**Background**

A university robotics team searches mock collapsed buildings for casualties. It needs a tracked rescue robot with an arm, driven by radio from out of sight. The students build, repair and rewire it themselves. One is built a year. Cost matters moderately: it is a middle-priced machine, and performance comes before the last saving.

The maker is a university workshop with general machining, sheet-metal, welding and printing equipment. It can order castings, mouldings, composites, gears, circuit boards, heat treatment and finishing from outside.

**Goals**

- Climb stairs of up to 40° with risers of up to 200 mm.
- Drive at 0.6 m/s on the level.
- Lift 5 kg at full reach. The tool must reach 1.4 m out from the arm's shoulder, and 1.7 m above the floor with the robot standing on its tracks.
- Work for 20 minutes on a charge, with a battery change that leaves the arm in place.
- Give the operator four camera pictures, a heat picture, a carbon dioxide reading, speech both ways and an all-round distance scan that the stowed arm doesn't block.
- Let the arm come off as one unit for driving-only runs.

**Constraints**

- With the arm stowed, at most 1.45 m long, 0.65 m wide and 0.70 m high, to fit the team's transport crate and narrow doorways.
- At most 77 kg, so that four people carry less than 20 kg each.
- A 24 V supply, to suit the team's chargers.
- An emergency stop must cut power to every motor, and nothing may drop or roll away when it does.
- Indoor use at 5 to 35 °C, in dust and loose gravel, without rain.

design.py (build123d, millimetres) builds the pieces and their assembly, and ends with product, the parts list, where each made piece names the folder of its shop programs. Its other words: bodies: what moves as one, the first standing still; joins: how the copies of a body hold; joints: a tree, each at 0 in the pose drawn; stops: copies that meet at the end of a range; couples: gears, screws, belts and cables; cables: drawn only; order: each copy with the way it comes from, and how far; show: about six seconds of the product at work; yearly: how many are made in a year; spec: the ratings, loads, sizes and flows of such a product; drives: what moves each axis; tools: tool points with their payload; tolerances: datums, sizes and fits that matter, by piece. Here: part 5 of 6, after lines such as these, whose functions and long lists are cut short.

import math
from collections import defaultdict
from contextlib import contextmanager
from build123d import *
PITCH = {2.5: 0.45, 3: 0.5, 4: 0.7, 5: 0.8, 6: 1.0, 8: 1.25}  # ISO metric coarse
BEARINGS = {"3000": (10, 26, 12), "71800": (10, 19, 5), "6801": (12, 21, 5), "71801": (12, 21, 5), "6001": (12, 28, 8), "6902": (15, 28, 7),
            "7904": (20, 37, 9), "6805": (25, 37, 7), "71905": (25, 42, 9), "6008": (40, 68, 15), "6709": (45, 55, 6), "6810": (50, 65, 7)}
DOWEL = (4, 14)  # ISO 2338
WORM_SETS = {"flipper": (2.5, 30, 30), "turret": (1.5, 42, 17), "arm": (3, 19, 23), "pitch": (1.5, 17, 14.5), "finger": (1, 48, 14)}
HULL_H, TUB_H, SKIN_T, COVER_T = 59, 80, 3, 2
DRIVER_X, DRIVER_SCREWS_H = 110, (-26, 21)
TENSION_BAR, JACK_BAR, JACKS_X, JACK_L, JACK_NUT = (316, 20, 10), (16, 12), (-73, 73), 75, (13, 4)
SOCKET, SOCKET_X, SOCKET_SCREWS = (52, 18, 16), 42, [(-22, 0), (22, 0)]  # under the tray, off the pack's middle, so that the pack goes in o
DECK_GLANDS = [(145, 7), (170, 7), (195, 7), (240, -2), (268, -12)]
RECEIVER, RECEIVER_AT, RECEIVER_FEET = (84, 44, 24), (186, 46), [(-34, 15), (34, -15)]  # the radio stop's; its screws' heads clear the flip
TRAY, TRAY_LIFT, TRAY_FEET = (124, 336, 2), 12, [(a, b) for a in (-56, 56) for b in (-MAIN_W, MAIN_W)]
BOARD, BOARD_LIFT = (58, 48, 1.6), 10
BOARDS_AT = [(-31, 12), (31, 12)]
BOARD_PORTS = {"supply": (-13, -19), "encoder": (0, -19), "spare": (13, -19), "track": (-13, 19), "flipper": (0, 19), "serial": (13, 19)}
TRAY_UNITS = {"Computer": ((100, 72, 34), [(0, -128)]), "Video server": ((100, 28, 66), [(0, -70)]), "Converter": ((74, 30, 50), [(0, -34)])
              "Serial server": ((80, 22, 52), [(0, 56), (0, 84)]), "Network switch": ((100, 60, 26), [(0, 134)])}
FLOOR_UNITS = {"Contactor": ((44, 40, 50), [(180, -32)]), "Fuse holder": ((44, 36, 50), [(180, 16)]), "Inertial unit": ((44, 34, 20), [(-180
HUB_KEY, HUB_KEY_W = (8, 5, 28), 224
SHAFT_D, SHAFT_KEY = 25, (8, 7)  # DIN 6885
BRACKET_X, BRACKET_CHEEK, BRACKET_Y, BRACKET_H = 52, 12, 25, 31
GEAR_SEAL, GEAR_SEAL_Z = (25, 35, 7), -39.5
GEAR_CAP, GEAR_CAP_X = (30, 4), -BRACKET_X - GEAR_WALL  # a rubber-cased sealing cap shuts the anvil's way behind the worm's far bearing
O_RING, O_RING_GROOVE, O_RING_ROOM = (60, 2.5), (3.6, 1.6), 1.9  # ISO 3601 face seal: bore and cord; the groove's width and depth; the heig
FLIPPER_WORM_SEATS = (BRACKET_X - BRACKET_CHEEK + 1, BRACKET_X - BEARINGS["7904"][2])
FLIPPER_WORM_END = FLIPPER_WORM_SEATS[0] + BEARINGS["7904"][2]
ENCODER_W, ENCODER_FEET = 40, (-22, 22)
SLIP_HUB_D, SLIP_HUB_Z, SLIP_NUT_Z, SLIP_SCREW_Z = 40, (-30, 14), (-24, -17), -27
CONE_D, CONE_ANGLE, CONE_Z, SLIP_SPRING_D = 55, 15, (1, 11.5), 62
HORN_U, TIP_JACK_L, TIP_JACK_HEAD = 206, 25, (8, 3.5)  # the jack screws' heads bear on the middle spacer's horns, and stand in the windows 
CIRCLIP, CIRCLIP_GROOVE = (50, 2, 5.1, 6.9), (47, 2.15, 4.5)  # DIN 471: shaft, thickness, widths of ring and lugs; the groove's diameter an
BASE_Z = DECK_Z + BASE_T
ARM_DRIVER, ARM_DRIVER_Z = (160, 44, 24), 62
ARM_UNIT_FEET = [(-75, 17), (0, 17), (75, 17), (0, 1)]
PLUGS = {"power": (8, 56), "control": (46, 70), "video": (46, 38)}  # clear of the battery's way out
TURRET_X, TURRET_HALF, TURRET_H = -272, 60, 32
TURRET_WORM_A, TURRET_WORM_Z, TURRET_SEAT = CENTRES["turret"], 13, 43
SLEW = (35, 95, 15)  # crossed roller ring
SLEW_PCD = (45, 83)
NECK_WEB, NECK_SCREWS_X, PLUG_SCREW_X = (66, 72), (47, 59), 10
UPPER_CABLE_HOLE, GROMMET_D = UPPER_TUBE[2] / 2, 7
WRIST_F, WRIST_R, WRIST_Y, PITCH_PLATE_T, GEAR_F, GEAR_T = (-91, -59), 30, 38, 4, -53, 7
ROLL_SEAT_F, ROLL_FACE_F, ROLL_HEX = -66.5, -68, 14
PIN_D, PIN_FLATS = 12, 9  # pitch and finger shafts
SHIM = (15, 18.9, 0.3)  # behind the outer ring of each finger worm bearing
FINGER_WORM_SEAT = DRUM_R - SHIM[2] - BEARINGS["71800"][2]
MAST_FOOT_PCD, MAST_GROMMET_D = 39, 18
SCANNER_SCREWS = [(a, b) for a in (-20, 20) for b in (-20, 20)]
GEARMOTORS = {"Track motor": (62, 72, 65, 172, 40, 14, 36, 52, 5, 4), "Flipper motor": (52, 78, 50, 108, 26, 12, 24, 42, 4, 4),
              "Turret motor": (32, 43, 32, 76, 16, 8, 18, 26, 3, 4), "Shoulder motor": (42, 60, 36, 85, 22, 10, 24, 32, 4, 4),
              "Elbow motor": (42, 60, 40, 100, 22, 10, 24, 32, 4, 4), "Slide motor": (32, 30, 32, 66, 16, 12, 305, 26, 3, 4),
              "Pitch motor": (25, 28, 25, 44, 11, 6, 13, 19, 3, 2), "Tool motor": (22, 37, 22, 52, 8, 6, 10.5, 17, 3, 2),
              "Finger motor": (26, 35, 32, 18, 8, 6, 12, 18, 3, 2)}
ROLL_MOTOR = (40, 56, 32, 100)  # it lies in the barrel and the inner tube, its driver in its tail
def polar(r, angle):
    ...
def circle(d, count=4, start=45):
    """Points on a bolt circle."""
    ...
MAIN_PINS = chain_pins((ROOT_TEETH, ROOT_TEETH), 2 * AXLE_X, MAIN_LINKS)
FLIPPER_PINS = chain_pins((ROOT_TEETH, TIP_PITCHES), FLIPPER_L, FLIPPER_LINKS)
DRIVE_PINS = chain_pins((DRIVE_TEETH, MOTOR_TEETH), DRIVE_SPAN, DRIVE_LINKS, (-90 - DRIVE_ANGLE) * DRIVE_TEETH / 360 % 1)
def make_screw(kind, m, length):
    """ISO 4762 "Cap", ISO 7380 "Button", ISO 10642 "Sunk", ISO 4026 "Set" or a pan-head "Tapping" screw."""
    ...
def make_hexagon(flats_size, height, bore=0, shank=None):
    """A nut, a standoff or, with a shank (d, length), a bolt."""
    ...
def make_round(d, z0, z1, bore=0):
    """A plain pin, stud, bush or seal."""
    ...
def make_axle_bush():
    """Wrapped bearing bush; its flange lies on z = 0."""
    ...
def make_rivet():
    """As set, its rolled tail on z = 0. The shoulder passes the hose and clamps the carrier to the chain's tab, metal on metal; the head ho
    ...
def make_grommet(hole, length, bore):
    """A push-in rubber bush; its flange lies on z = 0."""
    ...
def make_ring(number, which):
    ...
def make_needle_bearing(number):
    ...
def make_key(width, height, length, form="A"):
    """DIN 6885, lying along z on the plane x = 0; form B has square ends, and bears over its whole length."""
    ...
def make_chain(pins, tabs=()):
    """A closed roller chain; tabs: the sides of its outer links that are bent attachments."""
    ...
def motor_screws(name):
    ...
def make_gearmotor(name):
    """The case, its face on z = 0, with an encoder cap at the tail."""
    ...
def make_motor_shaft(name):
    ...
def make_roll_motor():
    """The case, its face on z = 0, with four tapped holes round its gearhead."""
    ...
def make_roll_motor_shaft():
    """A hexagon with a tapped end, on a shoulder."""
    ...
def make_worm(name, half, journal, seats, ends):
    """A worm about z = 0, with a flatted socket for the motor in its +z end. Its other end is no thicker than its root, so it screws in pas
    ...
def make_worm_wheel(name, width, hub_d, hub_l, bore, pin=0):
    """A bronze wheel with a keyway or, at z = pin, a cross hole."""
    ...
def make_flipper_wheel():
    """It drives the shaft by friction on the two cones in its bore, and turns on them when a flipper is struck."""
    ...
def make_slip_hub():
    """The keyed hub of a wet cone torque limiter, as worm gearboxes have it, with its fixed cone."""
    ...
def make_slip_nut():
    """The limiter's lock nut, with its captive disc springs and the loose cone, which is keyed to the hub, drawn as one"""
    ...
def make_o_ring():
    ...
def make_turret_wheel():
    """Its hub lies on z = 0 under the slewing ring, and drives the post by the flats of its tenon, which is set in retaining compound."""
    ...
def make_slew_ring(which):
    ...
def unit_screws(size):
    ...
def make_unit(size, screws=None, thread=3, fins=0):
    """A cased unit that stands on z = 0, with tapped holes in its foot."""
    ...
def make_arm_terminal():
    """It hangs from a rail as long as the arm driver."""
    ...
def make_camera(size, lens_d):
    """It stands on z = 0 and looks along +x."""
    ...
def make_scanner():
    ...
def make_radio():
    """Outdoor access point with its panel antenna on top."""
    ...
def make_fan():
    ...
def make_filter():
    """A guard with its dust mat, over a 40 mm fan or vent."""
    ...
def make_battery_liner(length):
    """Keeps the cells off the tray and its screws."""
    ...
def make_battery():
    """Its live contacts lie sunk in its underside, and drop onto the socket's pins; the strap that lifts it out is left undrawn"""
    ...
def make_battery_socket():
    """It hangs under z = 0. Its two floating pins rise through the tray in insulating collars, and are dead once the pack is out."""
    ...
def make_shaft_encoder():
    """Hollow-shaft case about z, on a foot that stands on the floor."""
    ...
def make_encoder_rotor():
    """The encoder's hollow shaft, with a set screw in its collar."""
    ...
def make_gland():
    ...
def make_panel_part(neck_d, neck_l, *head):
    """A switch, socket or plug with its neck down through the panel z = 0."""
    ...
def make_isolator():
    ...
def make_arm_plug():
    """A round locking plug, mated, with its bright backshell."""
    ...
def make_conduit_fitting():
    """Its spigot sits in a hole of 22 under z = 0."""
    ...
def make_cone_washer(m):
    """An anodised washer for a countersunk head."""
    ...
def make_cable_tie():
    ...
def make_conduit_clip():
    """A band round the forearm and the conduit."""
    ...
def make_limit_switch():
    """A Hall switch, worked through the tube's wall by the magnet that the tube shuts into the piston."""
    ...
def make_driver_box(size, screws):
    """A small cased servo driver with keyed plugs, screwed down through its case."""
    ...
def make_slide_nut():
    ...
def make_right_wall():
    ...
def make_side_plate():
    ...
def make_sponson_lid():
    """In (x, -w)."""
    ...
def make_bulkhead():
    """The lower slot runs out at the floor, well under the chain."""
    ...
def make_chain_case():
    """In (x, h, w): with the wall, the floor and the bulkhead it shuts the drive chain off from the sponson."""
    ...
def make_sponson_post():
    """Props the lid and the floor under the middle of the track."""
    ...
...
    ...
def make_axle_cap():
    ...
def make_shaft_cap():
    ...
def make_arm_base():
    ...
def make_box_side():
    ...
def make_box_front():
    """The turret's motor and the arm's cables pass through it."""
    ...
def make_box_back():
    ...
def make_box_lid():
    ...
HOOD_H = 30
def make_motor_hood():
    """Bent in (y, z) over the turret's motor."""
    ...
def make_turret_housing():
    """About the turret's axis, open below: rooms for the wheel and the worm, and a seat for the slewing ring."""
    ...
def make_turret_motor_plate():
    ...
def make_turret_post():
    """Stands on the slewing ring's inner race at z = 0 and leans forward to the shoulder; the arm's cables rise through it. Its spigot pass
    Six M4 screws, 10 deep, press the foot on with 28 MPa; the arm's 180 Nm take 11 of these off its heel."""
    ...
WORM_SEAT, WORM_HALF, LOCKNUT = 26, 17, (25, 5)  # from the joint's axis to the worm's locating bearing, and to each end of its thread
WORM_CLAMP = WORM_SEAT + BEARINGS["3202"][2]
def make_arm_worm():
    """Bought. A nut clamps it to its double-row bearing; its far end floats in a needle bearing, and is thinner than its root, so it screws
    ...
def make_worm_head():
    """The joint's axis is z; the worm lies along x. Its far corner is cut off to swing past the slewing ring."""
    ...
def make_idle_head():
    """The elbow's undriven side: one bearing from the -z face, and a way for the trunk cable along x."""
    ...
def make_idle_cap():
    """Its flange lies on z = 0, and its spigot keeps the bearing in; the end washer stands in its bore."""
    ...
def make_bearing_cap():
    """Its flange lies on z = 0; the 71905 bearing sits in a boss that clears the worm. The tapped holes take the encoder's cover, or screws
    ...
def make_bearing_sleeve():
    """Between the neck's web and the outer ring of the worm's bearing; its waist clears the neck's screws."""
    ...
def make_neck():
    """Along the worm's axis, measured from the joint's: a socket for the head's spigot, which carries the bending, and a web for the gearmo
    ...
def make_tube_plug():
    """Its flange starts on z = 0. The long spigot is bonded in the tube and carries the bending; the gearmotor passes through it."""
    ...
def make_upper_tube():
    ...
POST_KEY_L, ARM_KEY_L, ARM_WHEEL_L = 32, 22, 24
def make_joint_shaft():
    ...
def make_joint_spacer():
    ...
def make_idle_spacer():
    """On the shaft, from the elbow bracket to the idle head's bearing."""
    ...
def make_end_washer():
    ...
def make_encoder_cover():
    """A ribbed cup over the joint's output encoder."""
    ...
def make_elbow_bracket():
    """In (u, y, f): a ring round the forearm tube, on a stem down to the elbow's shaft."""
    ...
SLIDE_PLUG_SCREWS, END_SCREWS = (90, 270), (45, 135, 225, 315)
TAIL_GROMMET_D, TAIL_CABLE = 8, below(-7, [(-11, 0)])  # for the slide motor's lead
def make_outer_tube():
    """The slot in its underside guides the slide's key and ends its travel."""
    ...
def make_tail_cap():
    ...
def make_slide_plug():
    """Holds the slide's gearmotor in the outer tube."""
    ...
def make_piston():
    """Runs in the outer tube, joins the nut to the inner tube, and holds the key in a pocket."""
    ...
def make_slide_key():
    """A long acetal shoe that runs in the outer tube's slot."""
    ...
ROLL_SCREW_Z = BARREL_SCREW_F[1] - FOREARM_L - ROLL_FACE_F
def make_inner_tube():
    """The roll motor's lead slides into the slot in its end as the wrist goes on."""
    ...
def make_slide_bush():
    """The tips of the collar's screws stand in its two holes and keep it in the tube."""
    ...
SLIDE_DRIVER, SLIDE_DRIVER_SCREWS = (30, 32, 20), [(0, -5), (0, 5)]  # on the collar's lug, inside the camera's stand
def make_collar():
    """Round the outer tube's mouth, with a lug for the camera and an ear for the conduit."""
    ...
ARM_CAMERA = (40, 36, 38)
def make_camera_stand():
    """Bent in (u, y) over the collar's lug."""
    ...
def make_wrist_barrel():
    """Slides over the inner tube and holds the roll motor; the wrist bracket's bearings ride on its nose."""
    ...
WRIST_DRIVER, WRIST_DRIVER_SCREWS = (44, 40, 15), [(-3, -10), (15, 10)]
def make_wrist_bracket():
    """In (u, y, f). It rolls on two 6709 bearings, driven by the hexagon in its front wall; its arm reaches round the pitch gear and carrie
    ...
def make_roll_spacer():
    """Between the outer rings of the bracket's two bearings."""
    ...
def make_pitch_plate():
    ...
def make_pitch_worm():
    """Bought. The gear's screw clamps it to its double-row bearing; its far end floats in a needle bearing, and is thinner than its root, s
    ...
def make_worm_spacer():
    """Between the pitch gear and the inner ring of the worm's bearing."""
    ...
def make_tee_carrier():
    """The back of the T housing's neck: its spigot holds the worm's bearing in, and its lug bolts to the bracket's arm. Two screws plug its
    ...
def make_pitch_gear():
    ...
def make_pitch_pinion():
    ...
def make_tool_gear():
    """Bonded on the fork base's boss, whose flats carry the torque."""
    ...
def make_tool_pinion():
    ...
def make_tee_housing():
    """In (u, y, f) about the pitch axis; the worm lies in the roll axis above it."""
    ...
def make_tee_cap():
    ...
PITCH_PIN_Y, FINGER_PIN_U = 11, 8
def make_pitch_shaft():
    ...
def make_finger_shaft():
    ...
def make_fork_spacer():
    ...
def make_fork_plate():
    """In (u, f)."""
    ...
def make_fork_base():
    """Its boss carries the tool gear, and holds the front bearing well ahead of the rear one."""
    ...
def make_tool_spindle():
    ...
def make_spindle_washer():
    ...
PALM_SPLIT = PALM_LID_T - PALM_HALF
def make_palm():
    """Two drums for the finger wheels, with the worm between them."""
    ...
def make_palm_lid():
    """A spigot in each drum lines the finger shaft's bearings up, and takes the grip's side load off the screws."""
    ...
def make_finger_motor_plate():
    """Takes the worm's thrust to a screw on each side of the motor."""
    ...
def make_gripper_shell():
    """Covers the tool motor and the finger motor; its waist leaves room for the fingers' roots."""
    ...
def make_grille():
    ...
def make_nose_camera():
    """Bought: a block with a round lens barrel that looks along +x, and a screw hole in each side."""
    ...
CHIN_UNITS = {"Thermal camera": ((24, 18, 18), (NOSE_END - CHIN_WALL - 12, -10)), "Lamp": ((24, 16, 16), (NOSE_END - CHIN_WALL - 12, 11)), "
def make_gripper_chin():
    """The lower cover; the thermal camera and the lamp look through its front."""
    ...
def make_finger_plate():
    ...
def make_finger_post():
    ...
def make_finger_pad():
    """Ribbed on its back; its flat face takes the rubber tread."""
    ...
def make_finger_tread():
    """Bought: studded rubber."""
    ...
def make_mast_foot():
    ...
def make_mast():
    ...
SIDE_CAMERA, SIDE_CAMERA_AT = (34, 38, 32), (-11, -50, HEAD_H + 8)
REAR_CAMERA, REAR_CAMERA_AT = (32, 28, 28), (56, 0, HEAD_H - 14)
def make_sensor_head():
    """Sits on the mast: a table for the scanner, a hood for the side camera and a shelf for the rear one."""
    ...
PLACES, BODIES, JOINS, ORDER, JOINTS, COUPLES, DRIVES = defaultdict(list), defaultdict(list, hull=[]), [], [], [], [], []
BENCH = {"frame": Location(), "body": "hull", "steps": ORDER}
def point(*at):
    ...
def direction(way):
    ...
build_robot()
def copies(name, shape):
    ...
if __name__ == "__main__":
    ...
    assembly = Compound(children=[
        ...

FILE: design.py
        *copies("Bulkhead", make_bulkhead()),  # Bulkhead
        *copies("Jack bar", make_jack_bar()),  # Jack bar
        *copies("Dowel", make_round(DOWEL[0], 0, DOWEL[1])),  # Dowel
        *copies("Sunk screw M4x16", make_screw("Sunk", 4, 16)),  # Sunk screw M4x16
        *copies("Fan", make_fan()),  # Fan
        *copies("Filter", make_filter()),  # Filter
        *copies("Button screw M3x20", make_screw("Button", 3, 20)),  # Button screw M3x20
        *copies("Button screw M3x10", make_screw("Button", 3, 10)),  # Button screw M3x10
        *copies("Track motor", make_gearmotor("Track motor")),  # Track motor
        *copies("Track motor shaft", make_motor_shaft("Track motor")),  # Track motor shaft
        *copies("Track motor plate", make_track_motor_plate()),  # Track motor plate
        *copies("Sunk screw M5x16", make_screw("Sunk", 5, 16)),  # Sunk screw M5x16
        *copies("Cap screw M5x14", make_screw("Cap", 5, 14)),  # Cap screw M5x14
        *copies("Motor sprocket", make_motor_sprocket()),  # Motor sprocket
        *copies("Set screw M5x8", make_screw("Set", 5, 8)),  # Set screw M5x8
        *copies("Battery tray", make_battery_tray()),  # Battery tray
        *copies("Sunk screw M3x10", make_screw("Sunk", 3, 10)),  # Sunk screw M3x10
        *copies("Battery liner", make_battery_liner(BATTERY_LINER[0])),  # Battery liner
        *copies("Battery end liner", make_battery_liner(BATTERY_END_LINER_L)),  # Battery end liner
        *copies("Worm bracket", make_worm_bracket()),  # Worm bracket
        *copies("O-ring", make_o_ring()),  # O-ring
        *copies("Gear lid", make_gear_lid()),  # Gear lid
        *copies("Gear seal", make_round(GEAR_SEAL[1] + 0.2, 0, GEAR_SEAL[2], SHAFT_D - 0.04)),  # Gear seal
        *copies("Bearing 7904 inner", make_ring("7904", "inner")),  # Bearing 7904 inner
        *copies("Bearing 7904 outer", make_ring("7904", "outer")),  # Bearing 7904 outer
        *copies("Track hub", make_track_hub()),  # Track hub
        *copies("Axle bush", make_axle_bush()),  # Axle bush
        *copies("Track sprocket", make_track_sprocket()),  # Track sprocket
        *copies("Drive spacer", make_drive_spacer()),  # Drive spacer
        *copies("Drive sprocket", make_drive_sprocket()),  # Drive sprocket
        *copies("Sunk screw M5x40", make_screw("Sunk", 5, 40)),  # Sunk screw M5x40
        *copies("Drive chain", make_chain(DRIVE_PINS)),  # Drive chain
        *copies("Chain case", make_chain_case()),  # Chain case
        *copies("Flipper shaft", make_flipper_shaft()),  # Flipper shaft
        *copies("Key 8x7x36", make_key(*SHAFT_KEY, WHEEL_KEY_L, "A")),  # Key 8x7x36
        *copies("Slip hub", make_slip_hub()),  # Slip hub
        *copies("Flipper worm wheel", make_flipper_wheel()),  # Flipper worm wheel
        *copies("Slip hub nut", make_slip_nut()),  # Slip hub nut
        *copies("Set screw M4x6", make_screw("Set", 4, 6)),  # Set screw M4x6
        *copies("Shaft encoder rotor", make_encoder_rotor()),  # Shaft encoder rotor
        *copies("Shaft encoder", make_shaft_encoder()),  # Shaft encoder
        *copies("Right wall", make_right_wall()),  # Right wall
        *copies("Tray standoff", make_hexagon(5.5, TRAY_LIFT, 3)),  # Tray standoff
        *copies("Button screw M3x6", make_screw("Button", 3, 6)),  # Button screw M3x6
        *copies("Board tray", make_board_tray()),  # Board tray
        *copies("Computer", make_unit(TRAY_UNITS["Computer"][0], fins=7)),  # Computer
        *copies("Video server", make_unit(TRAY_UNITS["Video server"][0])),  # Video server
        *copies("Converter", make_unit(TRAY_UNITS["Converter"][0], fins=7)),  # Converter
        *copies("Serial server", make_unit(TRAY_UNITS["Serial server"][0])),  # Serial server
        *copies("Network switch", make_unit(TRAY_UNITS["Network switch"][0])),  # Network switch
        *copies("Board standoff", make_hexagon(5.5, BOARD_LIFT, 3)),  # Board standoff
        *copies("Controller board", make_controller_board()),  # Controller board
        *copies("Flipper worm", make_worm("flipper", 24, 20, (-FLIPPER_WORM_SEATS[0], FLIPPER_WORM_SEATS[1]), (-FLIPPER_WORM_END, BRACKET_X))),  # Flipper worm
        *copies("Gear cap", make_round(GEAR_CAP[0] + 0.2, 0, GEAR_CAP[1])),  # Gear cap
        *copies("Flipper motor plate", make_flipper_motor_plate()),  # Flipper motor plate
        *copies("Flipper motor", make_gearmotor("Flipper motor")),  # Flipper motor
        *copies("Flipper motor shaft", make_motor_shaft("Flipper motor")),  # Flipper motor shaft
        *copies("Sunk screw M4x12", make_screw("Sunk", 4, 12)),  # Sunk screw M4x12
        *copies("Cap screw M4x12", make_screw("Cap", 4, 12)),  # Cap screw M4x12
        *copies("Side plate", make_side_plate()),  # Side plate
        *copies("Motor driver", make_unit((60, 72, 20), [(0, h) for h in DRIVER_SCREWS_H], 4, 5)),  # Motor driver
        *copies("Sponson post", make_sponson_post()),  # Sponson post
        *copies("Sponson lid", make_sponson_lid()),  # Sponson lid
        *copies("Chain guide", make_chain_guide()),  # Chain guide
        *copies("Sunk screw M4x20", make_screw("Sunk", 4, 20)),  # Sunk screw M4x20
        *copies("Jack stud", make_round(8, -JACK_L, 0)),  # Jack stud
        *copies("Thin nut M8", make_hexagon(*JACK_NUT, 8)),  # Thin nut M8
        *copies("Tension bar", make_tension_bar()),  # Tension bar
        *copies("Tension shoe", make_tension_shoe()),  # Tension shoe
        *copies("Main chain", make_chain(MAIN_PINS, (1,))),  # Main chain
        *copies("Main carrier", make_main_carrier()),  # Main carrier
        *copies("Hose cleat", make_hose_cleat()),  # Hose cleat
        *copies("Clamp strip", make_clamp_strip()),  # Clamp strip
        *copies("Rivet", make_rivet()),  # Rivet
        *copies("End cover", make_end_cover()),  # End cover
        *copies("Button screw M4x10", make_screw("Button", 4, 10)),  # Button screw M4x10
        *copies("Front deck", make_front_deck()),  # Front deck
        *copies("Rear deck", make_rear_deck()),  # Rear deck
        *copies("Mast grommet", make_grommet(MAST_GROMMET_D, SKIN_T, 13)),  # Mast grommet
        *copies("Battery socket", make_battery_socket()),  # Battery socket
        *copies("Sunk screw M3x8", make_screw("Sunk", 3, 8)),  # Sunk screw M3x8
        *copies("Mast foot", make_mast_foot()),  # Mast foot
        *copies("Mast", make_mast()),  # Mast
        *copies("Sensor head", make_sensor_head()),  # Sensor head
        *copies("Scanner", make_scanner()),  # Scanner
        *copies("Cap screw M3x12", make_screw("Cap", 3, 12)),  # Cap screw M3x12
        *copies("Side camera", make_camera(SIDE_CAMERA, 16)),  # Side camera

        *copies("Rear camera", make_camera(REAR_CAMERA, 22)),  # Rear camera
        *copies("Cap screw M3x8", make_screw("Cap", 3, 8)),  # Cap screw M3x8
        *copies("Access point", make_radio()),  # Access point
        *copies("Stop receiver", make_unit(RECEIVER, RECEIVER_FEET)),  # Stop receiver
        *copies("Stop box", make_stop_box()),  # Stop box
        *copies("Stop button", make_panel_part(22, 34, (14, 0), (14, 6), (8, 6), (8, 12), (18, 12), (18, 18), (12, 23))),  # Stop button
        *copies("Panel nut M22", make_hexagon(25, 3, 22)),  # Panel nut M22
        *copies("Tapping screw", make_screw("Tapping", 2.9, 9.5)),  # Tapping screw
        *copies("Isolator", make_isolator()),  # Isolator
        *copies("Gland", make_gland()),  # Gland
        *copies("Panel nut M16", make_hexagon(19, 4, 16)),  # Panel nut M16
        *copies("Sunk screw M4x10", make_screw("Sunk", 4, 10)),  # Sunk screw M4x10
        *copies("Battery", make_battery()),  # Battery
        *copies("Battery hatch", make_battery_hatch()),  # Battery hatch
        *copies("Battery pad", make_battery_pad()),  # Battery pad
        *copies("Arm base", make_arm_base()),  # Arm base
        *copies("Turret housing", make_turret_housing()),  # Turret housing
        *copies("Bearing 71801 inner", make_ring("71801", "inner")),  # Bearing 71801 inner
        *copies("Bearing 71801 outer", make_ring("71801", "outer")),  # Bearing 71801 outer
        *copies("Slewing ring inner", make_slew_ring("inner")),  # Slewing ring inner
        *copies("Slewing ring outer", make_slew_ring("outer")),  # Slewing ring outer
        *copies("Turret post", make_turret_post()),  # Turret post
        *copies("Turret worm wheel", make_turret_wheel()),  # Turret worm wheel
        *copies("Cap screw M4x35", make_screw("Cap", 4, 35)),  # Cap screw M4x35
        *copies("Turret worm", make_worm("turret", 15, 12, (5 - TURRET_SEAT, TURRET_HALF - 5), (-TURRET_SEAT, TURRET_HALF))),  # Turret worm
        *copies("Turret motor plate", make_turret_motor_plate()),  # Turret motor plate
        *copies("Turret motor", make_gearmotor("Turret motor")),  # Turret motor
        *copies("Turret motor shaft", make_motor_shaft("Turret motor")),  # Turret motor shaft
        *copies("Box front", make_box_front()),  # Box front
        *copies("Box back", make_box_back()),  # Box back
        *copies("Arm plug", make_arm_plug()),  # Arm plug
        *copies("Arm terminal", make_arm_terminal()),  # Arm terminal
        *copies("Box side", make_box_side()),  # Box side
        *copies("Arm driver", make_unit(ARM_DRIVER, ARM_UNIT_FEET, fins=9)),  # Arm driver
        *copies("Box lid", make_box_lid()),  # Box lid
        *copies("Hood standoff", make_hexagon(5.5, HOOD_H, 3)),  # Hood standoff
        *copies("Motor hood", make_motor_hood()),  # Motor hood
        *copies("Joint shaft", make_joint_shaft()),  # Joint shaft
        *copies("Key 8x7x32", make_key(*SHAFT_KEY, POST_KEY_L, "A")),  # Key 8x7x32
        *copies("Joint spacer", make_joint_spacer()),  # Joint spacer
        *copies("Worm head", make_worm_head()),  # Worm head
        *copies("Needle bearing BK1210", make_needle_bearing("BK1210")),  # Needle bearing BK1210
        *copies("Bearing cap", make_bearing_cap()),  # Bearing cap
        *copies("Bearing 71905 inner", make_ring("71905", "inner")),  # Bearing 71905 inner
        *copies("Bearing 71905 outer", make_ring("71905", "outer")),  # Bearing 71905 outer
        *copies("Key 8x7x22", make_key(*SHAFT_KEY, ARM_KEY_L, "B")),  # Key 8x7x22
        *copies("Arm worm wheel", make_worm_wheel("arm", 22, 30.4, ARM_WHEEL_L, SHAFT_D)),  # Arm worm wheel
        *copies("End washer", make_end_washer()),  # End washer
        *copies("Button screw M6x16", make_screw("Button", 6, 16)),  # Button screw M6x16
        *copies("Encoder magnet", make_round(24, 0, 3, 12)),  # Encoder magnet
        *copies("Encoder cover", make_encoder_cover()),  # Encoder cover
        *copies("Joint encoder", make_round(40, 0, 4)),  # Joint encoder
        *copies("Arm worm", make_arm_worm()),  # Arm worm
        *copies("Bearing 3202 inner", make_ring("3202", "inner")),  # Bearing 3202 inner
        *copies("Bearing 3202 outer", make_ring("3202", "outer")),  # Bearing 3202 outer
        *copies("Locknut", make_round(LOCKNUT[0], 0, LOCKNUT[1], 15)),  # Locknut
        *copies("Bearing sleeve", make_bearing_sleeve()),  # Bearing sleeve
        *copies("Neck", make_neck()),  # Neck
        *copies("Shoulder motor", make_gearmotor("Shoulder motor")),  # Shoulder motor
        *copies("Shoulder motor shaft", make_motor_shaft("Shoulder motor")),  # Shoulder motor shaft
        *copies("Sunk screw M4x14", make_screw("Sunk", 4, 14)),  # Sunk screw M4x14
        *copies("Button screw M4x8", make_screw("Button", 4, 8)),  # Button screw M4x8
        *copies("Upper tube", make_upper_tube()),  # Upper tube
        *copies("Grommet", make_grommet(GROMMET_D, 3.2, 4)),  # Grommet
        *copies("Tube plug", make_tube_plug()),  # Tube plug
        *copies("Button screw M4x6", make_screw("Button", 4, 6)),  # Button screw M4x6
        *copies("Cap screw M4x10", make_screw("Cap", 4, 10)),  # Cap screw M4x10
        *copies("Elbow bracket", make_elbow_bracket()),  # Elbow bracket
        *copies("Elbow motor", make_gearmotor("Elbow motor")),  # Elbow motor
        *copies("Elbow motor shaft", make_motor_shaft("Elbow motor")),  # Elbow motor shaft
        *copies("Idle spacer", make_idle_spacer()),  # Idle spacer
        *copies("Idle head", make_idle_head()),  # Idle head
        *copies("Conduit fitting", make_conduit_fitting()),  # Conduit fitting
        *copies("Bearing 6805 inner", make_ring("6805", "inner")),  # Bearing 6805 inner
        *copies("Bearing 6805 outer", make_ring("6805", "outer")),  # Bearing 6805 outer
        *copies("Idle cap", make_idle_cap()),  # Idle cap
        *copies("Trunk grommet", make_grommet(GEARMOTORS["Elbow motor"][4], NECK_WEB[1] - NECK_WEB[0], 10)),  # Trunk grommet
        *copies("Outer tube", make_outer_tube()),  # Outer tube
        *copies("Piston", make_piston()),  # Piston
        *copies("Slide magnet", make_round(4.98, 0, 3)),  # Slide magnet
        *copies("Slide nut", make_slide_nut()),  # Slide nut
        *copies("Sunk screw M3x12", make_screw("Sunk", 3, 12)),  # Sunk screw M3x12
        *copies("Inner tube", make_inner_tube()),  # Inner tube
        *copies("Slide key", make_slide_key()),  # Slide key
        *copies("Slide bush", make_slide_bush()),  # Slide bush
        *copies("Slide plug", make_slide_plug()),  # Slide plug
        *copies("Slide motor", make_gearmotor("Slide motor")),  # Slide motor
        *copies("Slide motor shaft", make_motor_shaft("Slide motor")),  # Slide motor shaft
        *copies("Sunk screw M3x22", make_screw("Sunk", 3, 22)),  # Sunk screw M3x22
        *copies("Conduit clip", make_conduit_clip()),  # Conduit clip
        *copies("Limit switch", make_limit_switch()),  # Limit switch
        *copies("Collar", make_collar()),  # Collar
        *copies("Camera stand", make_camera_stand()),  # Camera stand
        *copies("Arm camera", make_camera(ARM_CAMERA, 22)),  # Arm camera
        *copies("Wrist barrel", make_wrist_barrel()),  # Wrist barrel
        *copies("Roll motor", make_roll_motor()),  # Roll motor
        *copies("Roll motor shaft", make_roll_motor_shaft()),  # Roll motor shaft
        *copies("Wrist bracket", make_wrist_bracket()),  # Wrist bracket
        *copies("Bearing 6709 inner", make_ring("6709", "inner")),  # Bearing 6709 inner
        *copies("Bearing 6709 outer", make_ring("6709", "outer")),  # Bearing 6709 outer
        *copies("Roll spacer", make_roll_spacer()),  # Roll spacer
        *copies("Wrist driver", make_driver_box(WRIST_DRIVER, WRIST_DRIVER_SCREWS)),  # Wrist driver
        *copies("Cap screw M3x30", make_screw("Cap", 3, 30)),  # Cap screw M3x30
        *copies("Slide driver", make_driver_box(SLIDE_DRIVER, SLIDE_DRIVER_SCREWS)),  # Slide driver
        *copies("Cap screw M3x25", make_screw("Cap", 3, 25)),  # Cap screw M3x25
        *copies("Spindle washer", make_spindle_washer()),  # Spindle washer
        *copies("Sunk screw M5x12", make_screw("Sunk", 5, 12)),  # Sunk screw M5x12
        *copies("Pitch plate", make_pitch_plate()),  # Pitch plate
        *copies("Pitch motor", make_gearmotor("Pitch motor")),  # Pitch motor
        *copies("Pitch motor shaft", make_motor_shaft("Pitch motor")),  # Pitch motor shaft
        *copies("Pitch pinion", make_pitch_pinion()),  # Pitch pinion
        *copies("Cable tie", make_cable_tie()),  # Cable tie
        *copies("Tee housing", make_tee_housing()),  # Tee housing
        *copies("Needle bearing HK0808", make_needle_bearing("HK0808")),  # Needle bearing HK0808
        *copies("Pitch shaft", make_pitch_shaft()),  # Pitch shaft
        *copies("Pitch worm wheel", make_worm_wheel("pitch", 12, 16, 34, PIN_D, PITCH_PIN_Y)),  # Pitch worm wheel
        *copies("Cross pin", make_round(4, 0, 16)),  # Cross pin
        *copies("Tee cap", make_tee_cap()),  # Tee cap
        *copies("Bearing 6801 inner", make_ring("6801", "inner")),  # Bearing 6801 inner
        *copies("Bearing 6801 outer", make_ring("6801", "outer")),  # Bearing 6801 outer
        *copies("Cap screw M2.5x8", make_screw("Cap", 2.5, 8)),  # Cap screw M2.5x8
        *copies("Pitch worm", make_pitch_worm()),  # Pitch worm
        *copies("Bearing 3000 inner", make_ring("3000", "inner")),  # Bearing 3000 inner
        *copies("Bearing 3000 outer", make_ring("3000", "outer")),  # Bearing 3000 outer
        *copies("Tee carrier", make_tee_carrier()),  # Tee carrier
        *copies("Sunk screw M3x20", make_screw("Sunk", 3, 20)),  # Sunk screw M3x20
        *copies("Worm spacer", make_worm_spacer()),  # Worm spacer
        *copies("Pitch gear", make_pitch_gear()),  # Pitch gear
        *copies("Green washer", make_cone_washer(4)),  # Green washer
        *copies("Cap screw M6x16", make_screw("Cap", 6, 16)),  # Cap screw M6x16
        *copies("Tail cap", make_tail_cap()),  # Tail cap
        *copies("Tail grommet", make_grommet(TAIL_GROMMET_D, 3.2, 5)),  # Tail grommet
        *copies("Fork spacer", make_fork_spacer()),  # Fork spacer
        *copies("Fork plate", make_fork_plate()),  # Fork plate
        *copies("Fork base", make_fork_base()),  # Fork base
        *copies("Bearing 6902 inner", make_ring("6902", "inner")),  # Bearing 6902 inner
        *copies("Bearing 6902 outer", make_ring("6902", "outer")),  # Bearing 6902 outer
        *copies("Tool gear", make_tool_gear()),  # Tool gear
        *copies("Palm", make_palm()),  # Palm
        *copies("Finger shaft", make_finger_shaft()),  # Finger shaft
        *copies("Finger worm wheel", make_worm_wheel("finger", 8, 16, -2 * PALM_SPLIT, PIN_D, FINGER_PIN_U)),  # Finger worm wheel
        *copies("Finger worm", make_worm("finger", 12, 10, (-FINGER_WORM_SEAT, FINGER_WORM_SEAT), (-FINGER_WORM_SEAT - 5, FINGER_WORM_SEAT + 5))),  # Finger worm
        *copies("Bearing 71800 inner", make_ring("71800", "inner")),  # Bearing 71800 inner
        *copies("Bearing 71800 outer", make_ring("71800", "outer")),  # Bearing 71800 outer
        *copies("Shim", make_round(SHIM[1], 0, SHIM[2], SHIM[0])),  # Shim
        *copies("Finger motor plate", make_finger_motor_plate()),  # Finger motor plate
        *copies("Finger motor", make_gearmotor("Finger motor")),  # Finger motor
        *copies("Finger motor shaft", make_motor_shaft("Finger motor")),  # Finger motor shaft
        *copies("Tool spindle", make_tool_spindle()),  # Tool spindle
        *copies("Palm lid", make_palm_lid()),  # Palm lid
        *copies("Gripper chin", make_gripper_chin()),  # Gripper chin
        *copies("Thermal camera", make_unit(CHIN_UNITS["Thermal camera"][0])),  # Thermal camera
        *copies("Lamp", make_unit(CHIN_UNITS["Lamp"][0])),  # Lamp
        *copies("Gas sensor", make_unit(CHIN_UNITS["Gas sensor"][0])),  # Gas sensor
        *copies("Cap screw M3x10", make_screw("Cap", 3, 10)),  # Cap screw M3x10
        *copies("Finger plate", make_finger_plate()),  # Finger plate
        *copies("Finger post", make_finger_post()),  # Finger post
        *copies("Finger pad", make_finger_pad()),  # Finger pad
        *copies("Finger tread", make_finger_tread()),  # Finger tread
        *copies("Pad screw", make_screw("Tapping", 2.9, 16)),  # Pad screw
        *copies("Gripper shell", make_gripper_shell()),  # Gripper shell
        *copies("Tool motor", make_gearmotor("Tool motor")),  # Tool motor
        *copies("Tool motor shaft", make_motor_shaft("Tool motor")),  # Tool motor shaft
        *copies("Tool pinion", make_tool_pinion()),  # Tool pinion
        *copies("Grille", make_grille()),  # Grille
        *copies("Nose camera", make_nose_camera()),  # Nose camera
        *copies("Cap screw M3x14", make_screw("Cap", 3, 14)),  # Cap screw M3x14
        *copies("Cap screw M3x20", make_screw("Cap", 3, 20)),  # Cap screw M3x20
        *copies("Cap screw M5x16", make_screw("Cap", 5, 16)),  # Cap screw M5x16
        *copies("Key 8x5x28", make_key(*HUB_KEY)),  # Key 8x5x28
        *copies("Key 8x7x20", make_key(*SHAFT_KEY, END_KEY_L, "B")),  # Key 8x7x20
        *copies("Inner plate", make_inner_plate()),  # Inner plate
        *copies("Root ring", make_root_ring()),  # Root ring
        *copies("Bearing 6810 inner", make_ring("6810", "inner")),  # Bearing 6810 inner
        *copies("Bearing 6810 outer", make_ring("6810", "outer")),  # Bearing 6810 outer
        *copies("Root flange", make_root_flange()),  # Root flange
        *copies("Circlip", make_circlip()),  # Circlip
        *copies("Sunk screw M5x14", make_screw("Sunk", 5, 14)),  # Sunk screw M5x14
        *copies("Middle spacer", make_middle_spacer()),  # Middle spacer
        *copies("Edge spacer", make_edge_spacer()),  # Edge spacer
        *copies("Flipper guide", make_flipper_guide()),  # Flipper guide
        *copies("Cap screw M4x20", make_screw("Cap", 4, 20)),  # Cap screw M4x20
        *copies("Tip hub", make_tip_hub()),  # Tip hub
        *copies("Tip wheel", make_tip_wheel()),  # Tip wheel
        *copies("Bearing 6001 inner", make_ring("6001", "inner")),  # Bearing 6001 inner
        *copies("Bearing 6001 outer", make_ring("6001", "outer")),  # Bearing 6001 outer
        *copies("Tip axle", make_tip_axle()),  # Tip axle
        *copies("Tip spacer", make_tip_spacer()),  # Tip spacer
        *copies("Tip slider", make_tip_slider()),  # Tip slider
        *copies("Jack screw", make_hexagon(*TIP_JACK_HEAD, shank=(5, TIP_JACK_L))),  # Jack screw
        *copies("Nut M5", make_hexagon(8, 4.7, 5)),  # Nut M5
        *copies("Outer plate", make_outer_plate()),  # Outer plate
        *copies("Flipper hub", make_flipper_hub()),  # Flipper hub
        *copies("Axle cap", make_axle_cap()),  # Axle cap
        *copies("Button screw M5x12", make_screw("Button", 5, 12)),  # Button screw M5x12
        *copies("Flipper chain", make_chain(FLIPPER_PINS, (-1, 1))),  # Flipper chain
        *copies("Flipper carrier", make_flipper_carrier()),  # Flipper carrier
        *copies("Shaft cap", make_shaft_cap()),  # Shaft cap
        *copies("Button screw M8x20", make_screw("Button", 8, 20)),  # Button screw M8x20
    ])

# ================================================================ product

AL, AL_HARD, AL_SHEET, AL_PROFILE = "aluminium 6061-T6", "aluminium 7075-T6", "aluminium 5052-H32", "aluminium 6063-T6"
STEEL, ACETAL = "alloy steel 42CrMo4", "acetal (POM)"
GREEN, BLACK, BRIGHT, BLACKENED, PLASTIC = "#0b4a1e anodised aluminium", "#171516 anodised aluminium", "aluminium", "blackened steel", "#1b1a1b plastic"
MADE = {
    "Floor": (AL, GREEN),
    "Left wall": (AL, GREEN),
    "Bulkhead": (AL, BRIGHT),
    "Idler bulkhead": (AL, BRIGHT),
    "Jack bar": (AL, BRIGHT),
    "Track motor plate": (AL, BRIGHT),
    "Chain case": ("PA12", PLASTIC),
    "Bearing carrier": (AL, BRIGHT),
    "Battery tray": (AL_SHEET, BRIGHT),
    "Worm bracket": (AL, BRIGHT),
    "Gear lid": (AL, BRIGHT),
    "Flipper motor plate": (AL, BRIGHT),
    "Track hub": (AL_HARD, BRIGHT),
    "Track sprocket": (AL_HARD, BRIGHT),
    "Drive spacer": (AL, BRIGHT),
    "Drive sprocket": (AL_HARD, BRIGHT),
    "Flipper shaft": (STEEL, BLACKENED),
    "Right wall": (AL, GREEN),
    "Board tray": (AL_SHEET, BRIGHT),
    "Controller board": ("FR4", "green plastic"),
    "Side plate": (AL, GREEN),
    "Sponson post": (AL, BRIGHT),
    "Sponson lid": (AL, GREEN),
    "Tension shoe": ("HDPE", PLASTIC),
    "Tension bar": (AL, BRIGHT),
    "Chain guide": ("HDPE", PLASTIC),
    "Main carrier": (AL_PROFILE, BRIGHT),
    "Hose cleat": ("rubber EPDM", "black rubber"),
    "Clamp strip": (AL_PROFILE, BRIGHT),
    "End cover": (AL_SHEET, GREEN),
    "Front deck": (AL, GREEN),
    "Rear deck": (AL_HARD, GREEN),
    "Mast foot": (AL, BLACK),
    "Mast": (AL, BLACK),
    "Sensor head": ("PA12", PLASTIC),
    "Stop box": ("PA12", PLASTIC),
    "Battery hatch": (AL, BLACK),
    "Battery pad": ("foam", "dark grey plastic"),
    "Arm base": (AL, BLACK),
    "Turret housing": (AL, BLACK),
    "Turret post": (AL_HARD, BLACK),
    "Turret motor plate": (AL_HARD, BRIGHT),
    "Box front": (AL, BLACK),
    "Box back": (AL, BLACK),
    "Box side": (AL, BLACK),
    "Box lid": (AL, BLACK),
    "Motor hood": (AL_SHEET, BLACK),
    "Worm head": (AL, BLACK),
    "Idle head": (AL, BLACK),
    "Idle cap": (AL, BLACK),
    "Bearing sleeve": (AL, BRIGHT),
    "Neck": (AL, BLACK),
    "Tube plug": (AL, BLACK),
    "Bearing cap": (AL, BLACK),
    "Joint shaft": (STEEL, BLACKENED),
    "End washer": (AL, BLACK),
    "Encoder cover": ("PA12", PLASTIC),
    "Joint spacer": (AL, BRIGHT),
    "Upper tube": (AL, BLACK),
    "Idle spacer": (AL, BRIGHT),
    "Elbow bracket": (AL_HARD, BLACK),
    "Outer tube": (AL, BLACK),
    "Piston": (ACETAL, PLASTIC),
    "Inner tube": (AL, BRIGHT),
    "Slide key": (ACETAL, PLASTIC),
    "Slide bush": (ACETAL, PLASTIC),
    "Slide plug": (AL, BRIGHT),
    "Collar": (AL, BRIGHT),
    "Camera stand": (AL_SHEET, BRIGHT),
    "Wrist bracket": (AL, BRIGHT),
    "Roll spacer": (AL, BRIGHT),
    "Pitch plate": (AL, BLACK),
    "Pitch pinion": (STEEL, BLACKENED),
    "Tee housing": (AL, BRIGHT),
    "Pitch shaft": (STEEL, BLACKENED),
    "Tee cap": (AL, BRIGHT),
    "Pitch gear": (AL_HARD, BRIGHT),
    "Tee carrier": (AL, BRIGHT),
    "Worm spacer": (AL, BRIGHT),
    "Wrist barrel": (AL, BLACK),
    "Tail cap": (AL, BLACK),
    "Fork spacer": (AL, BRIGHT),
    "Fork plate": (AL_HARD, BRIGHT),
    "Fork base": (AL, BRIGHT),
    "Tool gear": (AL_HARD, BLACK),
    "Palm": (AL, BRIGHT),
    "Finger motor plate": (AL, BRIGHT),
    "Tool spindle": (STEEL, BLACKENED),
    "Finger shaft": (STEEL, BLACKENED),
    "Palm lid": (AL, BRIGHT),
    "Gripper chin": ("PA12", PLASTIC),
    "Finger plate": (AL, BLACK),
    "Finger post": (ACETAL, PLASTIC),
    "Finger pad": ("PA12", PLASTIC),
    "Gripper shell": ("PA12", PLASTIC),
    "Tool pinion": (STEEL, BLACKENED),
    "Grille": ("PA12", PLASTIC),
    "Spindle washer": (AL, BRIGHT),
    "Inner plate": (AL, GREEN),
    "Root ring": (AL, BRIGHT),
    "Root flange": (AL_HARD, BRIGHT),
    "Middle spacer": (AL, BLACK),
    "Edge spacer": (AL, BLACK),
    "Flipper guide": (ACETAL, PLASTIC),
    "Tip wheel": (AL_HARD, BRIGHT),
    "Tip hub": (AL, BRIGHT),
    "Tip axle": (STEEL, BLACKENED),
    "Tip spacer": (AL, BRIGHT),
    "Tip slider": (AL, BLACK),
    "Outer plate": (AL, GREEN),
    "Flipper hub": (AL_HARD, BLACK),
    "Axle cap": (AL, GREEN),
    "Flipper carrier": (AL_PROFILE, BRIGHT),
    "Shaft cap": (STEEL, BLACKENED),
}

# Motor torque x gearhead x efficiency x last stage gives each drive's rating; the worm stages pass 45 to 55%. Torques and speeds are those at 24 V, which a 6S pack gives only when nearly full.
# Turret, wrist and tool roll keep their angles without power in batteryless multi-turn encoders; the fingers find their zero by closing on each other, and count their motor's Hall steps from there.
MOTORS = {"Track motor": "geared DC motor 24 V 400 W, 0.73 Nm at 5200 rpm, 62 mm planetary 27:1, with encoder and 2 Nm spring-applied brake",
          "Flipper motor": "geared DC motor 24 V 250 W, 0.42 Nm at 5700 rpm, 52 mm planetary 43:1",
          "Turret motor": "geared DC motor 24 V 90 W, 0.107 Nm at 8000 rpm, 32 mm planetary 28:1, with multi-turn absolute encoder",
          "Shoulder motor": "geared DC motor 12 V 95 W, 0.12 Nm at 7500 rpm, 42 mm planetary 113:1, with 24 V spring-applied brake",
          "Elbow motor": "geared DC motor 24 V 185 W, 0.26 Nm at 6800 rpm, 42 mm planetary 66:1, with spring-applied brake",
          "Slide motor": "geared DC motor with lead screw, 24 V 90 W, 0.107 Nm at 8000 rpm, 6.6:1, Tr12x3 with nut and encoder",
          "Roll motor": "geared brushless motor 24 V 26 W, 0.075 Nm at 3300 rpm, 40 mm planetary 320:1 for 20 Nm, with spring-applied brake, multi-turn absolute encoder and built-in CAN driver",
          "Pitch motor": "geared brushless motor 24 V 58 W, 0.043 Nm at 13000 rpm, 25 mm planetary 66:1, with multi-turn absolute encoder",
          "Tool motor": "geared DC motor 24 V 13 W, 22 x 34, 0.015 Nm at 8400 rpm, 22 mm four-stage planetary 246:1, with multi-turn absolute encoder 22 x 18",
          "Finger motor": "geared brushless flat motor with outer rotor, cased 32 x 18, 24 V 20 W, 0.03 Nm at 6600 rpm, 26 mm three-stage planetary 66:1, with Hall sensors"}
# The worm sets are cut to order, with the journals and hubs drawn here: hardened worms on wheels of CuAl10Ni, which bears 660 MPa on its flanks for 25000 hours and 1050 for 1500 (ISO/TS 14521).
#   At the drives' ratings the flanks see 630 MPa at the shoulder, 710 at the elbow, 840 at the wrist and 610 at the flippers, whose hubs slip at 230 Nm.
SETS = {name: f"worm reducer set module {module}, {teeth}:1, hardened worm and CuAl10Ni wheel" + "s" * (name == "finger") for name, (module, teeth, _) in WORM_SETS.items()}
BRONZE = "phosphor bronze", "bronze CuAl10Ni"
STANDARDS = {"Cap": "ISO4762", "Button": "ISO7380", "Sunk": "ISO10642", "Set": "ISO4026"}
SPECIAL_BEARINGS = {"6008": ("ball bearing 6008-2RS 40x68x15", 190), "6810": ("ball bearing 6810-2RS 50x65x7", 52), **{
    number: ("{} bearing {} {}x{}x{}".format(kind, number, *BEARINGS[number]), grams) for kind, weights in (
        ("angular contact", {"71800": 5, "71801": 6, "7904": 36, "71905": 42}), ("double-row angular contact", {"3000": 26, "3202": 66}), ("ball", {"6709": 25})) for number, grams in weights.items()}}


def thread(d, start, end, pitch=None, male=False):
    return {"male": male, "d": d, "pitch": pitch or PITCH[d], "from": list(start), "to": list(end)}


def bought(name, grams, finish, material=None, **more):
    return {"bought": name, "grams": grams, "finish": finish, **({"material": material} if material else {}), **more}


def unit(name, grams, finish, feet, m=3):
    return bought(name, grams, finish, threads=[thread(m, (x, y, 0), (x, y, 2.6 * m)) for x, y in feet])


def motor_case(name, grams, finish):
    m = GEARMOTORS[name][8]
    return bought(MOTORS[name], grams, finish, threads=[thread(m, (x, y, 0), (x, y, -2.6 * m)) for x, y in motor_screws(name)])


PIECES = {name: {"folder": name.lower().replace(" ", "_"), "material": material, "finish": finish} for name, (material, finish) in MADE.items()}
PIECES["Hose cleat"]["inside"] = "#1238b8 plastic"
PIECES |= {
    "Contactor": unit("contactor 24 V 150 A with coil diode and auxiliary contact", 220, PLASTIC, unit_screws(FLOOR_UNITS["Contactor"][0])),
    "Fuse holder": unit("distribution block with self-resetting breakers of 50, 50 and 30 A and the return terminal", 110, PLASTIC, unit_screws(FLOOR_UNITS["Fuse holder"][0])),
    "Dowel": {"bought": "ISO2338 {}x{}".format(*DOWEL)},
    "Filter": bought("fan filter 40 mm with IP54 mat", 5, PLASTIC),
    "Inertial unit": unit("inertial measurement unit 5 V", 35, "orange plastic", unit_screws(FLOOR_UNITS["Inertial unit"][0])),
    "Lip seal": bought("rotary shaft seal 40x52x7", 10, "black rubber", "rubber NBR"),
    "Fan": bought("fan 40 x 10, 12 V 1 W", 16, PLASTIC),
    "Battery liner": bought("self-adhesive insulating strip 120 x 20 x 0.5", 1.4, "black rubber", "rubber EPDM"),
    "Battery end liner": bought("self-adhesive insulating strip 28 x 20 x 0.5", 0.3, "black rubber", "rubber EPDM"),
    "Track motor": motor_case("Track motor", 3350, PLASTIC),
    "Track motor shaft": bought(MOTORS["Track motor"], 60, "steel", "steel"),
    "Motor sprocket": bought("sprocket ANSI 40, 13 teeth, flatted bore 14", 130, BLACKENED, "steel", threads=[thread(5, (15, 0, 8), (5.5, 0, 8))]),
    "Flipper worm": bought(SETS["flipper"], 370, "steel", "steel"),
    "Flipper motor": motor_case("Flipper motor", 1760, PLASTIC),
    "Flipper motor shaft": bought(MOTORS["Flipper motor"], 35, "steel", "steel"),
    "Axle bush": bought("flanged wrapped bush 25x28x20", 25, "phosphor bronze", "phosphor bronze"),
    "Drive chain": bought("roller chain ANSI 40, 44 links, with connecting link", 340, BLACKENED, "steel"),
    "Key 8x7x36": bought("parallel key DIN 6885 A 8x7x36", 15, "steel", "steel"),
    "Flipper worm wheel": bought(SETS["flipper"], 390, *BRONZE),
    "Slip hub": bought("wet cone torque limiter hub for a worm wheel, bore 25, hardened and ground, set to 230 Nm in grease", 330, BLACKENED, "steel",
                       threads=[thread(SLIP_HUB_D, (0, 0, SLIP_HUB_Z[0]), (0, 0, -CONE_Z[1]), 1.5, True), thread(4, (0, SLIP_HUB_D / 2, SLIP_SCREW_Z), (0, SHAFT_D / 2, SLIP_SCREW_Z))]),
    "Slip hub nut": bought("torque limiter lock nut M40x1.5 with disc springs and keyed cone", 190, BLACKENED, "steel", threads=[thread(SLIP_HUB_D, (0, 0, SLIP_NUT_Z[0]), (0, 0, -CONE_Z[1]), 1.5)]),
    "O-ring": {"bought": "ORING {}x{}".format(*O_RING), "finish": "black rubber", "material": "rubber NBR"},
    "Gear seal": bought("rotary shaft seal {}x{}x{}".format(*GEAR_SEAL), 6, "black rubber", "rubber NBR"),
    "Gear cap": bought("sealing end cap {}x{}, rubber-cased".format(*GEAR_CAP), 4, "black rubber", "rubber NBR"),
    "Shaft encoder rotor": bought("absolute hollow-shaft encoder 25 mm, 5 V", 30, "aluminium", threads=[thread(4, (0, 19, 13), (0, SHAFT_D / 2, 13))]),
    "Shaft encoder": bought("absolute hollow-shaft encoder 25 mm, 5 V", 120, PLASTIC, threads=[thread(4, (x, -HULL_H, 0), (x, 12 - HULL_H, 0)) for x in ENCODER_FEET]),
    "Tray standoff": bought(f"hexagon spacer M3 x {TRAY_LIFT}", TRAY_LIFT / 6, "brass", "brass", threads=[thread(3, (0, 0, 0), (0, 0, TRAY_LIFT))]),
    "Computer": unit("embedded computer 12 V 15 W", 300, "aluminium", unit_screws(TRAY_UNITS["Computer"][0])),
    "Video server": unit("4-channel video server 12 V 6 W with two-way audio and 12 V camera outputs", 220, "grey paint", unit_screws(TRAY_UNITS["Video server"][0])),
    "Converter": unit("DC/DC converter 24 V to 12 V 8 A and 5 V 3 A", 190, "aluminium", unit_screws(TRAY_UNITS["Converter"][0])),
    "Serial server": unit("2-port RS-232 serial server 12 V 1.5 W", 110, "dark grey paint", unit_screws(TRAY_UNITS["Serial server"][0])),
    "Network switch": unit("8-port network switch 12 V 3 W with passive power outputs", 130, "blue paint", unit_screws(TRAY_UNITS["Network switch"][0])),
    "Board standoff": bought(f"hexagon spacer M3 x {BOARD_LIFT}", BOARD_LIFT / 6, "brass", "brass", threads=[thread(3, (0, 0, 0), (0, 0, BOARD_LIFT))]),
    "Motor driver": unit("DC motor driver 24 V 30 A, 60 A peak, with encoder input, brake output and 12 V fan output", 130, "aluminium", [(0, h) for h in DRIVER_SCREWS_H], 4),
    "Jack stud": {"bought": f"ROD M8x{JACK_L}"},
    "Thin nut M8": {"bought": "ISO4035 M8"},
    "Main chain": bought("roller chain ANSI 40, 120 links, A-1 attachment on every second, with connecting link", 1040, BLACKENED, "steel"),
    "Rivet": bought("semi-tubular shoulder rivet 3.5 x 3 with shoulder 4.8 x 4", 1.1, "zinc steel", "steel", set=True),
    "Mast grommet": bought("cable grommet 18 mm", 1, "black rubber", "rubber EPDM"),
    "Battery socket": bought("battery docking connector with two floating 8 mm bullet pins, 150 A", 30, PLASTIC, threads=[thread(3, (x, y, 0), (x, y, -7.8)) for x, y in SOCKET_SCREWS]),
    "Scanner": unit("laser scanner 30 m 12 V 8 W", 210, PLASTIC, SCANNER_SCREWS),
    "Side camera": unit("CCD camera 12 V, cased", 45, "aluminium", unit_screws(SIDE_CAMERA)),
    "Rear camera": unit("CCD camera 12 V, wide angle", 35, PLASTIC, unit_screws(REAR_CAMERA)),
    "Access point": unit("802.11a access point 12 V 6 W with antenna", 290, "#3a3632 plastic", unit_screws((34, 26))),
    "Stop receiver": unit("radio stop receiver 9 to 30 V with inner antenna, opens on lost signal until reset, with its latching button for the control desk", 90, PLASTIC, RECEIVER_FEET),
    "Stop button": bought("mushroom stop button 22 mm, 24 V 3 A, latching, normally closed", 45, "red plastic", threads=[thread(22, (0, 0, 0), (0, 0, -12), 1, True)]),
    "Panel nut M22": bought("panel nut M22x1", 3, "steel", "brass", threads=[thread(22, (0, 0, 0), (0, 0, 3), 1)]),
    "Tapping screw": {"bought": "TAPPING 2.9x9.5"},
    "Isolator": bought("battery isolator switch 48 V 150 A", 90, "red plastic", threads=[thread(22, (0, 0, 0), (0, 0, -12), 1, True)]),
    "Gland": bought("cable gland M16x1.5", 8, PLASTIC, threads=[thread(16, (0, 0, 0), (0, 0, -8), 1.5, True)]),
    "Panel nut M16": bought("gland nut M16x1.5", 1, PLASTIC, threads=[thread(16, (0, 0, 0), (0, 0, 4), 1.5)]),
    "Battery": bought("hard-case lithium polymer battery 6S 22.2 V 9 Ah with 150 A protection board, thermistor and sunk 8 mm bullet sockets", 1300, "blue plastic"),
    "Slewing ring inner": bought("crossed roller bearing 35x95x15", 210, BLACKENED, "steel"),
    "Slewing ring outer": bought("crossed roller bearing 35x95x15", 410, BLACKENED, "steel", threads=[thread(4, (x, y, 0), (x, y, SLEW[2])) for x, y in circle(SLEW_PCD[1], 8, 22.5)]),
    "Turret worm wheel": bought(SETS["turret"], 380, *BRONZE),
    "Turret worm": bought(SETS["turret"], 125, "steel", "steel"),
    "Turret motor": motor_case("Turret motor", 500, PLASTIC),
    "Turret motor shaft": bought(MOTORS["Turret motor"], 12, "steel", "steel"),
    "Arm plug": bought("round locking connector, keyed plug and socket, 40 A", 60, "aluminium", threads=[thread(22, (0, 0, 0), (0, 0, -14), 1, True)]),
    "Arm driver": unit("3-axis DC servo driver 24 V 15 A a channel, with three brake outputs, an RS-232 port and a CAN master", 170, "aluminium", ARM_UNIT_FEET),
    "Hood standoff": bought(f"hexagon spacer M3 x {HOOD_H}", HOOD_H / 6, "brass", "brass", threads=[thread(3, (0, 0, 0), (0, 0, HOOD_H))]),
    "Arm terminal": unit("terminal module for 24 V, CAN and four coaxial lines, with a 15 A fuse", 45, "grey plastic", ARM_UNIT_FEET),
    "Needle bearing BK1210": bought("drawn cup needle bearing BK1210 12x16x10, closed end", 5.2, "steel", "steel"),
    "Arm worm": bought(SETS["arm"], 180, "steel", "steel", threads=[thread(15, (0, 0, WORM_CLAMP), (0, 0, WORM_CLAMP + 7), 1, True)]),
    "Locknut": bought("locknut M15x1, self-locking, 25 x 5", 10, BLACKENED, "steel", threads=[thread(15, (0, 0, 0), (0, 0, LOCKNUT[1]), 1)]),
    "Shoulder motor": motor_case("Shoulder motor", 780, PLASTIC),
    "Shoulder motor shaft": bought(MOTORS["Shoulder motor"], 30, "steel", "steel"),

    "Key 8x7x22": bought("parallel key DIN 6885 B 8x7x22", 9, "steel", "steel"),
    "Arm worm wheel": bought(SETS["arm"], 350, *BRONZE),
    "Encoder magnet": bought("diametric ring magnet 24x12x3", 8, "steel", "steel"),
    "Joint encoder": bought("absolute magnetic encoder module 5 V", 9, "green plastic"),
    "Key 8x7x32": bought("parallel key DIN 6885 A 8x7x32", 13, "steel", "steel"),
    "Grommet": bought("cable grommet 7 mm", 1, "black rubber", "rubber EPDM"),
    "Tail grommet": bought("cable grommet 8 mm", 1, "black rubber", "rubber EPDM"),
    "Trunk grommet": bought("cable grommet 22 mm", 1, "black rubber", "rubber EPDM"),
    "Conduit fitting": bought("push-in conduit sleeve 20 mm", 7, "black rubber", "rubber EPDM"),
    "Elbow motor": motor_case("Elbow motor", 930, PLASTIC),
    "Elbow motor shaft": bought(MOTORS["Elbow motor"], 30, "steel", "steel"),
    "Slide magnet": bought("disc magnet 5x3", 0.45, "steel", "steel"),
    "Slide nut": bought(MOTORS["Slide motor"], 80, "phosphor bronze", "phosphor bronze"),
    "Slide motor": motor_case("Slide motor", 400, PLASTIC),
    "Slide motor shaft": bought(MOTORS["Slide motor"], 230, "steel", "steel"),
    "Limit switch": bought("Hall limit switch 5 V", 3, PLASTIC),
    "Arm camera": unit("CCD camera 12 V, zoom", 70, "aluminium", unit_screws(ARM_CAMERA)),
    "Wrist driver": bought("3-axis CAN servo driver 24 V 3 A a channel, for brushed and brushless motors, with 12 V and 5 V outputs, a serial port and a two-way video switch", 55, PLASTIC),
    "Slide driver": bought("CAN servo driver 24 V 6 A, with two limit inputs, a 12 V output and feed-through plugs", 25, PLASTIC),
    "Roll motor": bought(MOTORS["Roll motor"], 645, PLASTIC, threads=[thread(4, (*polar(ROLL_MOTOR[0] / 2, a), ROLL_SCREW_Z), (*polar(ROLL_MOTOR[0] / 2 - 6, a), ROLL_SCREW_Z)) for a in END_SCREWS]),
    "Roll motor shaft": bought(MOTORS["Roll motor"], 40, "steel", "steel", threads=[thread(5, (0, 0, WRIST_F[1] - ROLL_FACE_F - 0.1), (0, 0, WRIST_F[1] - ROLL_FACE_F - 12.1))]),
    "Needle bearing HK0808": bought("drawn cup needle bearing HK0808 8x12x8", 3, "steel", "steel"),
    "Conduit clip": bought("double cable clip 50 and 20 mm", 2, PLASTIC),
    "Shim": bought("shim ring 15 x 19 x 0.3", 0.25, "steel", "steel"),
    "Cable tie": bought("cable tie 2.5 mm", 0.3, PLASTIC),
    "Pitch worm": bought(SETS["pitch"], 52, "steel", "steel", threads=[thread(4, (0, 0, GEAR_F + 0.2), (0, 0, GEAR_F + 12.2))]),
    "Pitch worm wheel": bought(SETS["pitch"], 62, *BRONZE),
    "Cross pin": {"bought": "ISO2338 4x16"},
    "Pitch motor": motor_case("Pitch motor", 190, "#c9b58a paint"),
    "Pitch motor shaft": bought(MOTORS["Pitch motor"], 3, "steel", "steel"),
    "Finger worm": bought(SETS["finger"], 45, "steel", "steel"),
    "Finger motor": motor_case("Finger motor", 160, "steel"),
    "Finger motor shaft": bought(MOTORS["Finger motor"], 5, "steel", "steel"),
    "Finger worm wheel": bought(SETS["finger"], 112, *BRONZE),
    "Thermal camera": unit("thermal camera core 5 V", 14, "steel", unit_screws(CHIN_UNITS["Thermal camera"][0])),
    "Lamp": unit("LED lamp module 12 V 1 W", 10, "white plastic", unit_screws(CHIN_UNITS["Lamp"][0])),
    "Gas sensor": unit("carbon dioxide sensor with microphone and speaker module 5 V", 14, "grey plastic", unit_screws(CHIN_UNITS["Gas sensor"][0])),
    "Green washer": bought("countersunk washer M4, anodised", 0.4, "#0c7a3c paint", "aluminium"),
    "Finger tread": bought("self-adhesive studded rubber pad 36 x 37 x 4", 4, "black rubber", "rubber NR"),
    "Pad screw": {"bought": "TAPPING 2.9x16"},
    "Tool motor": motor_case("Tool motor", 170, "steel"),
    "Tool motor shaft": bought(MOTORS["Tool motor"], 5, "steel", "steel"),
    "Nose camera": bought("CCD camera 12 V, pod", 22, PLASTIC, threads=[thread(3, (0, s * 17.2, 5), (0, s * 9.2, 5)) for s in (-1, 1)]),
    "Key 8x5x28": bought("parallel key DIN 6885-3 A 8x5x28", 8, "steel", "steel"),
    "Key 8x7x20": bought("parallel key DIN 6885 B 8x7x20", 9, "steel", "steel"),
    "Circlip": bought("circlip DIN 471 {}x{}".format(*CIRCLIP[:2]), 10, BLACKENED, "spring steel", flexible=True),
    "Jack screw": {"bought": f"ISO4017 M5x{TIP_JACK_L}"},
    "Nut M5": {"bought": "ISO4032 M5"},
    "Flipper chain": bought("roller chain ANSI 40, 76 links, K-1 attachment on every second, with connecting link", 730, BLACKENED, "steel"),
}
# Cap screws are class 12.9, button and countersunk ones 10.9, all zinc-flake coated; those that go into metal are set with medium threadlocker.
for name in PLACES.keys() - PIECES.keys():
    kind, middle, last = name.split()
    if middle == "screw":
        PIECES[name] = {"bought": f"{STANDARDS[kind]} {last}", "finish": "zinc steel"}
    elif middle in SPECIAL_BEARINGS:
        text, grams = SPECIAL_BEARINGS[middle]
        PIECES[name] = bought(text, round(grams * (0.35 if last == "inner" else 0.65)), "steel", "steel")
    else:
        PIECES[name] = {"bought": f"BEARING {middle}"}


def outward(body="hull"):
    """The joints, each after the one that carries it."""
    return [found for joint in JOINTS if joint["on"] == body for found in (joint, *outward(joint["moves"]))]


CABLES = []
RED, GREY, BLUE = "red plastic", "grey plastic", "blue plastic"


def cable(d, *route, finish="black rubber", bend=3.4):
    """A run from corner to corner, bent to that many diameters; a body's name stands before the corners that move with it."""
    body, corners = BENCH["body"], []
    for item in route:
        if isinstance(item, str):
            body = item
        else:
            corners.append((body, Vector(*item)))
    legs = [b - a for (_, a), (_, b) in zip(corners, corners[1:])]
    slants = [0, *(math.tan(math.radians(a.get_angle(b) / 2)) for a, b in zip(legs, legs[1:])), 0]
    room = [leg.length / (slants[k] + slants[k + 1] or 1) for k, leg in enumerate(legs)]
    through = [(*corners[0], legs[0])]
    for k, (body, at) in enumerate(corners[1:-1]):
        before, after, r = legs[k].normalized(), legs[k + 1].normalized(), min(bend * d, room[k], room[k + 1])
        crown = at + (after - before).normalized() * (r * (math.hypot(1, slants[k + 1]) - 1))
        through += [(body, at - before * (r * slants[k + 1]), before), (body, crown, before + after), (body, at + after * (r * slants[k + 1]), after)]
    through.append((*corners[-1], legs[-1]))
    apart = [p for p, following in zip(through, through[1:]) if (p[1] - following[1]).length > 0.5] + through[-1:]
    CABLES.append({"d": d, "finish": finish, "through": [[body, point(*at), direction(way.normalized())] for body, at, way in apart]})


def port(board, name, z):
    """Over a plug of the front (0) or the rear (1) controller board."""
    return BOARDS_AT[board][0] + BOARD_PORTS[name][0], BOARDS_AT[board][1] + BOARD_PORTS[name][1], z


def gland(k, z, x=0, y=0):
    return DECK_GLANDS[k][0] + x, DECK_GLANDS[k][1] + y, z


def plug(name, x):
    """On the axis of one of the arm's plugs."""
    return x, PLUGS[name][0], BASE_Z + PLUGS[name][1]
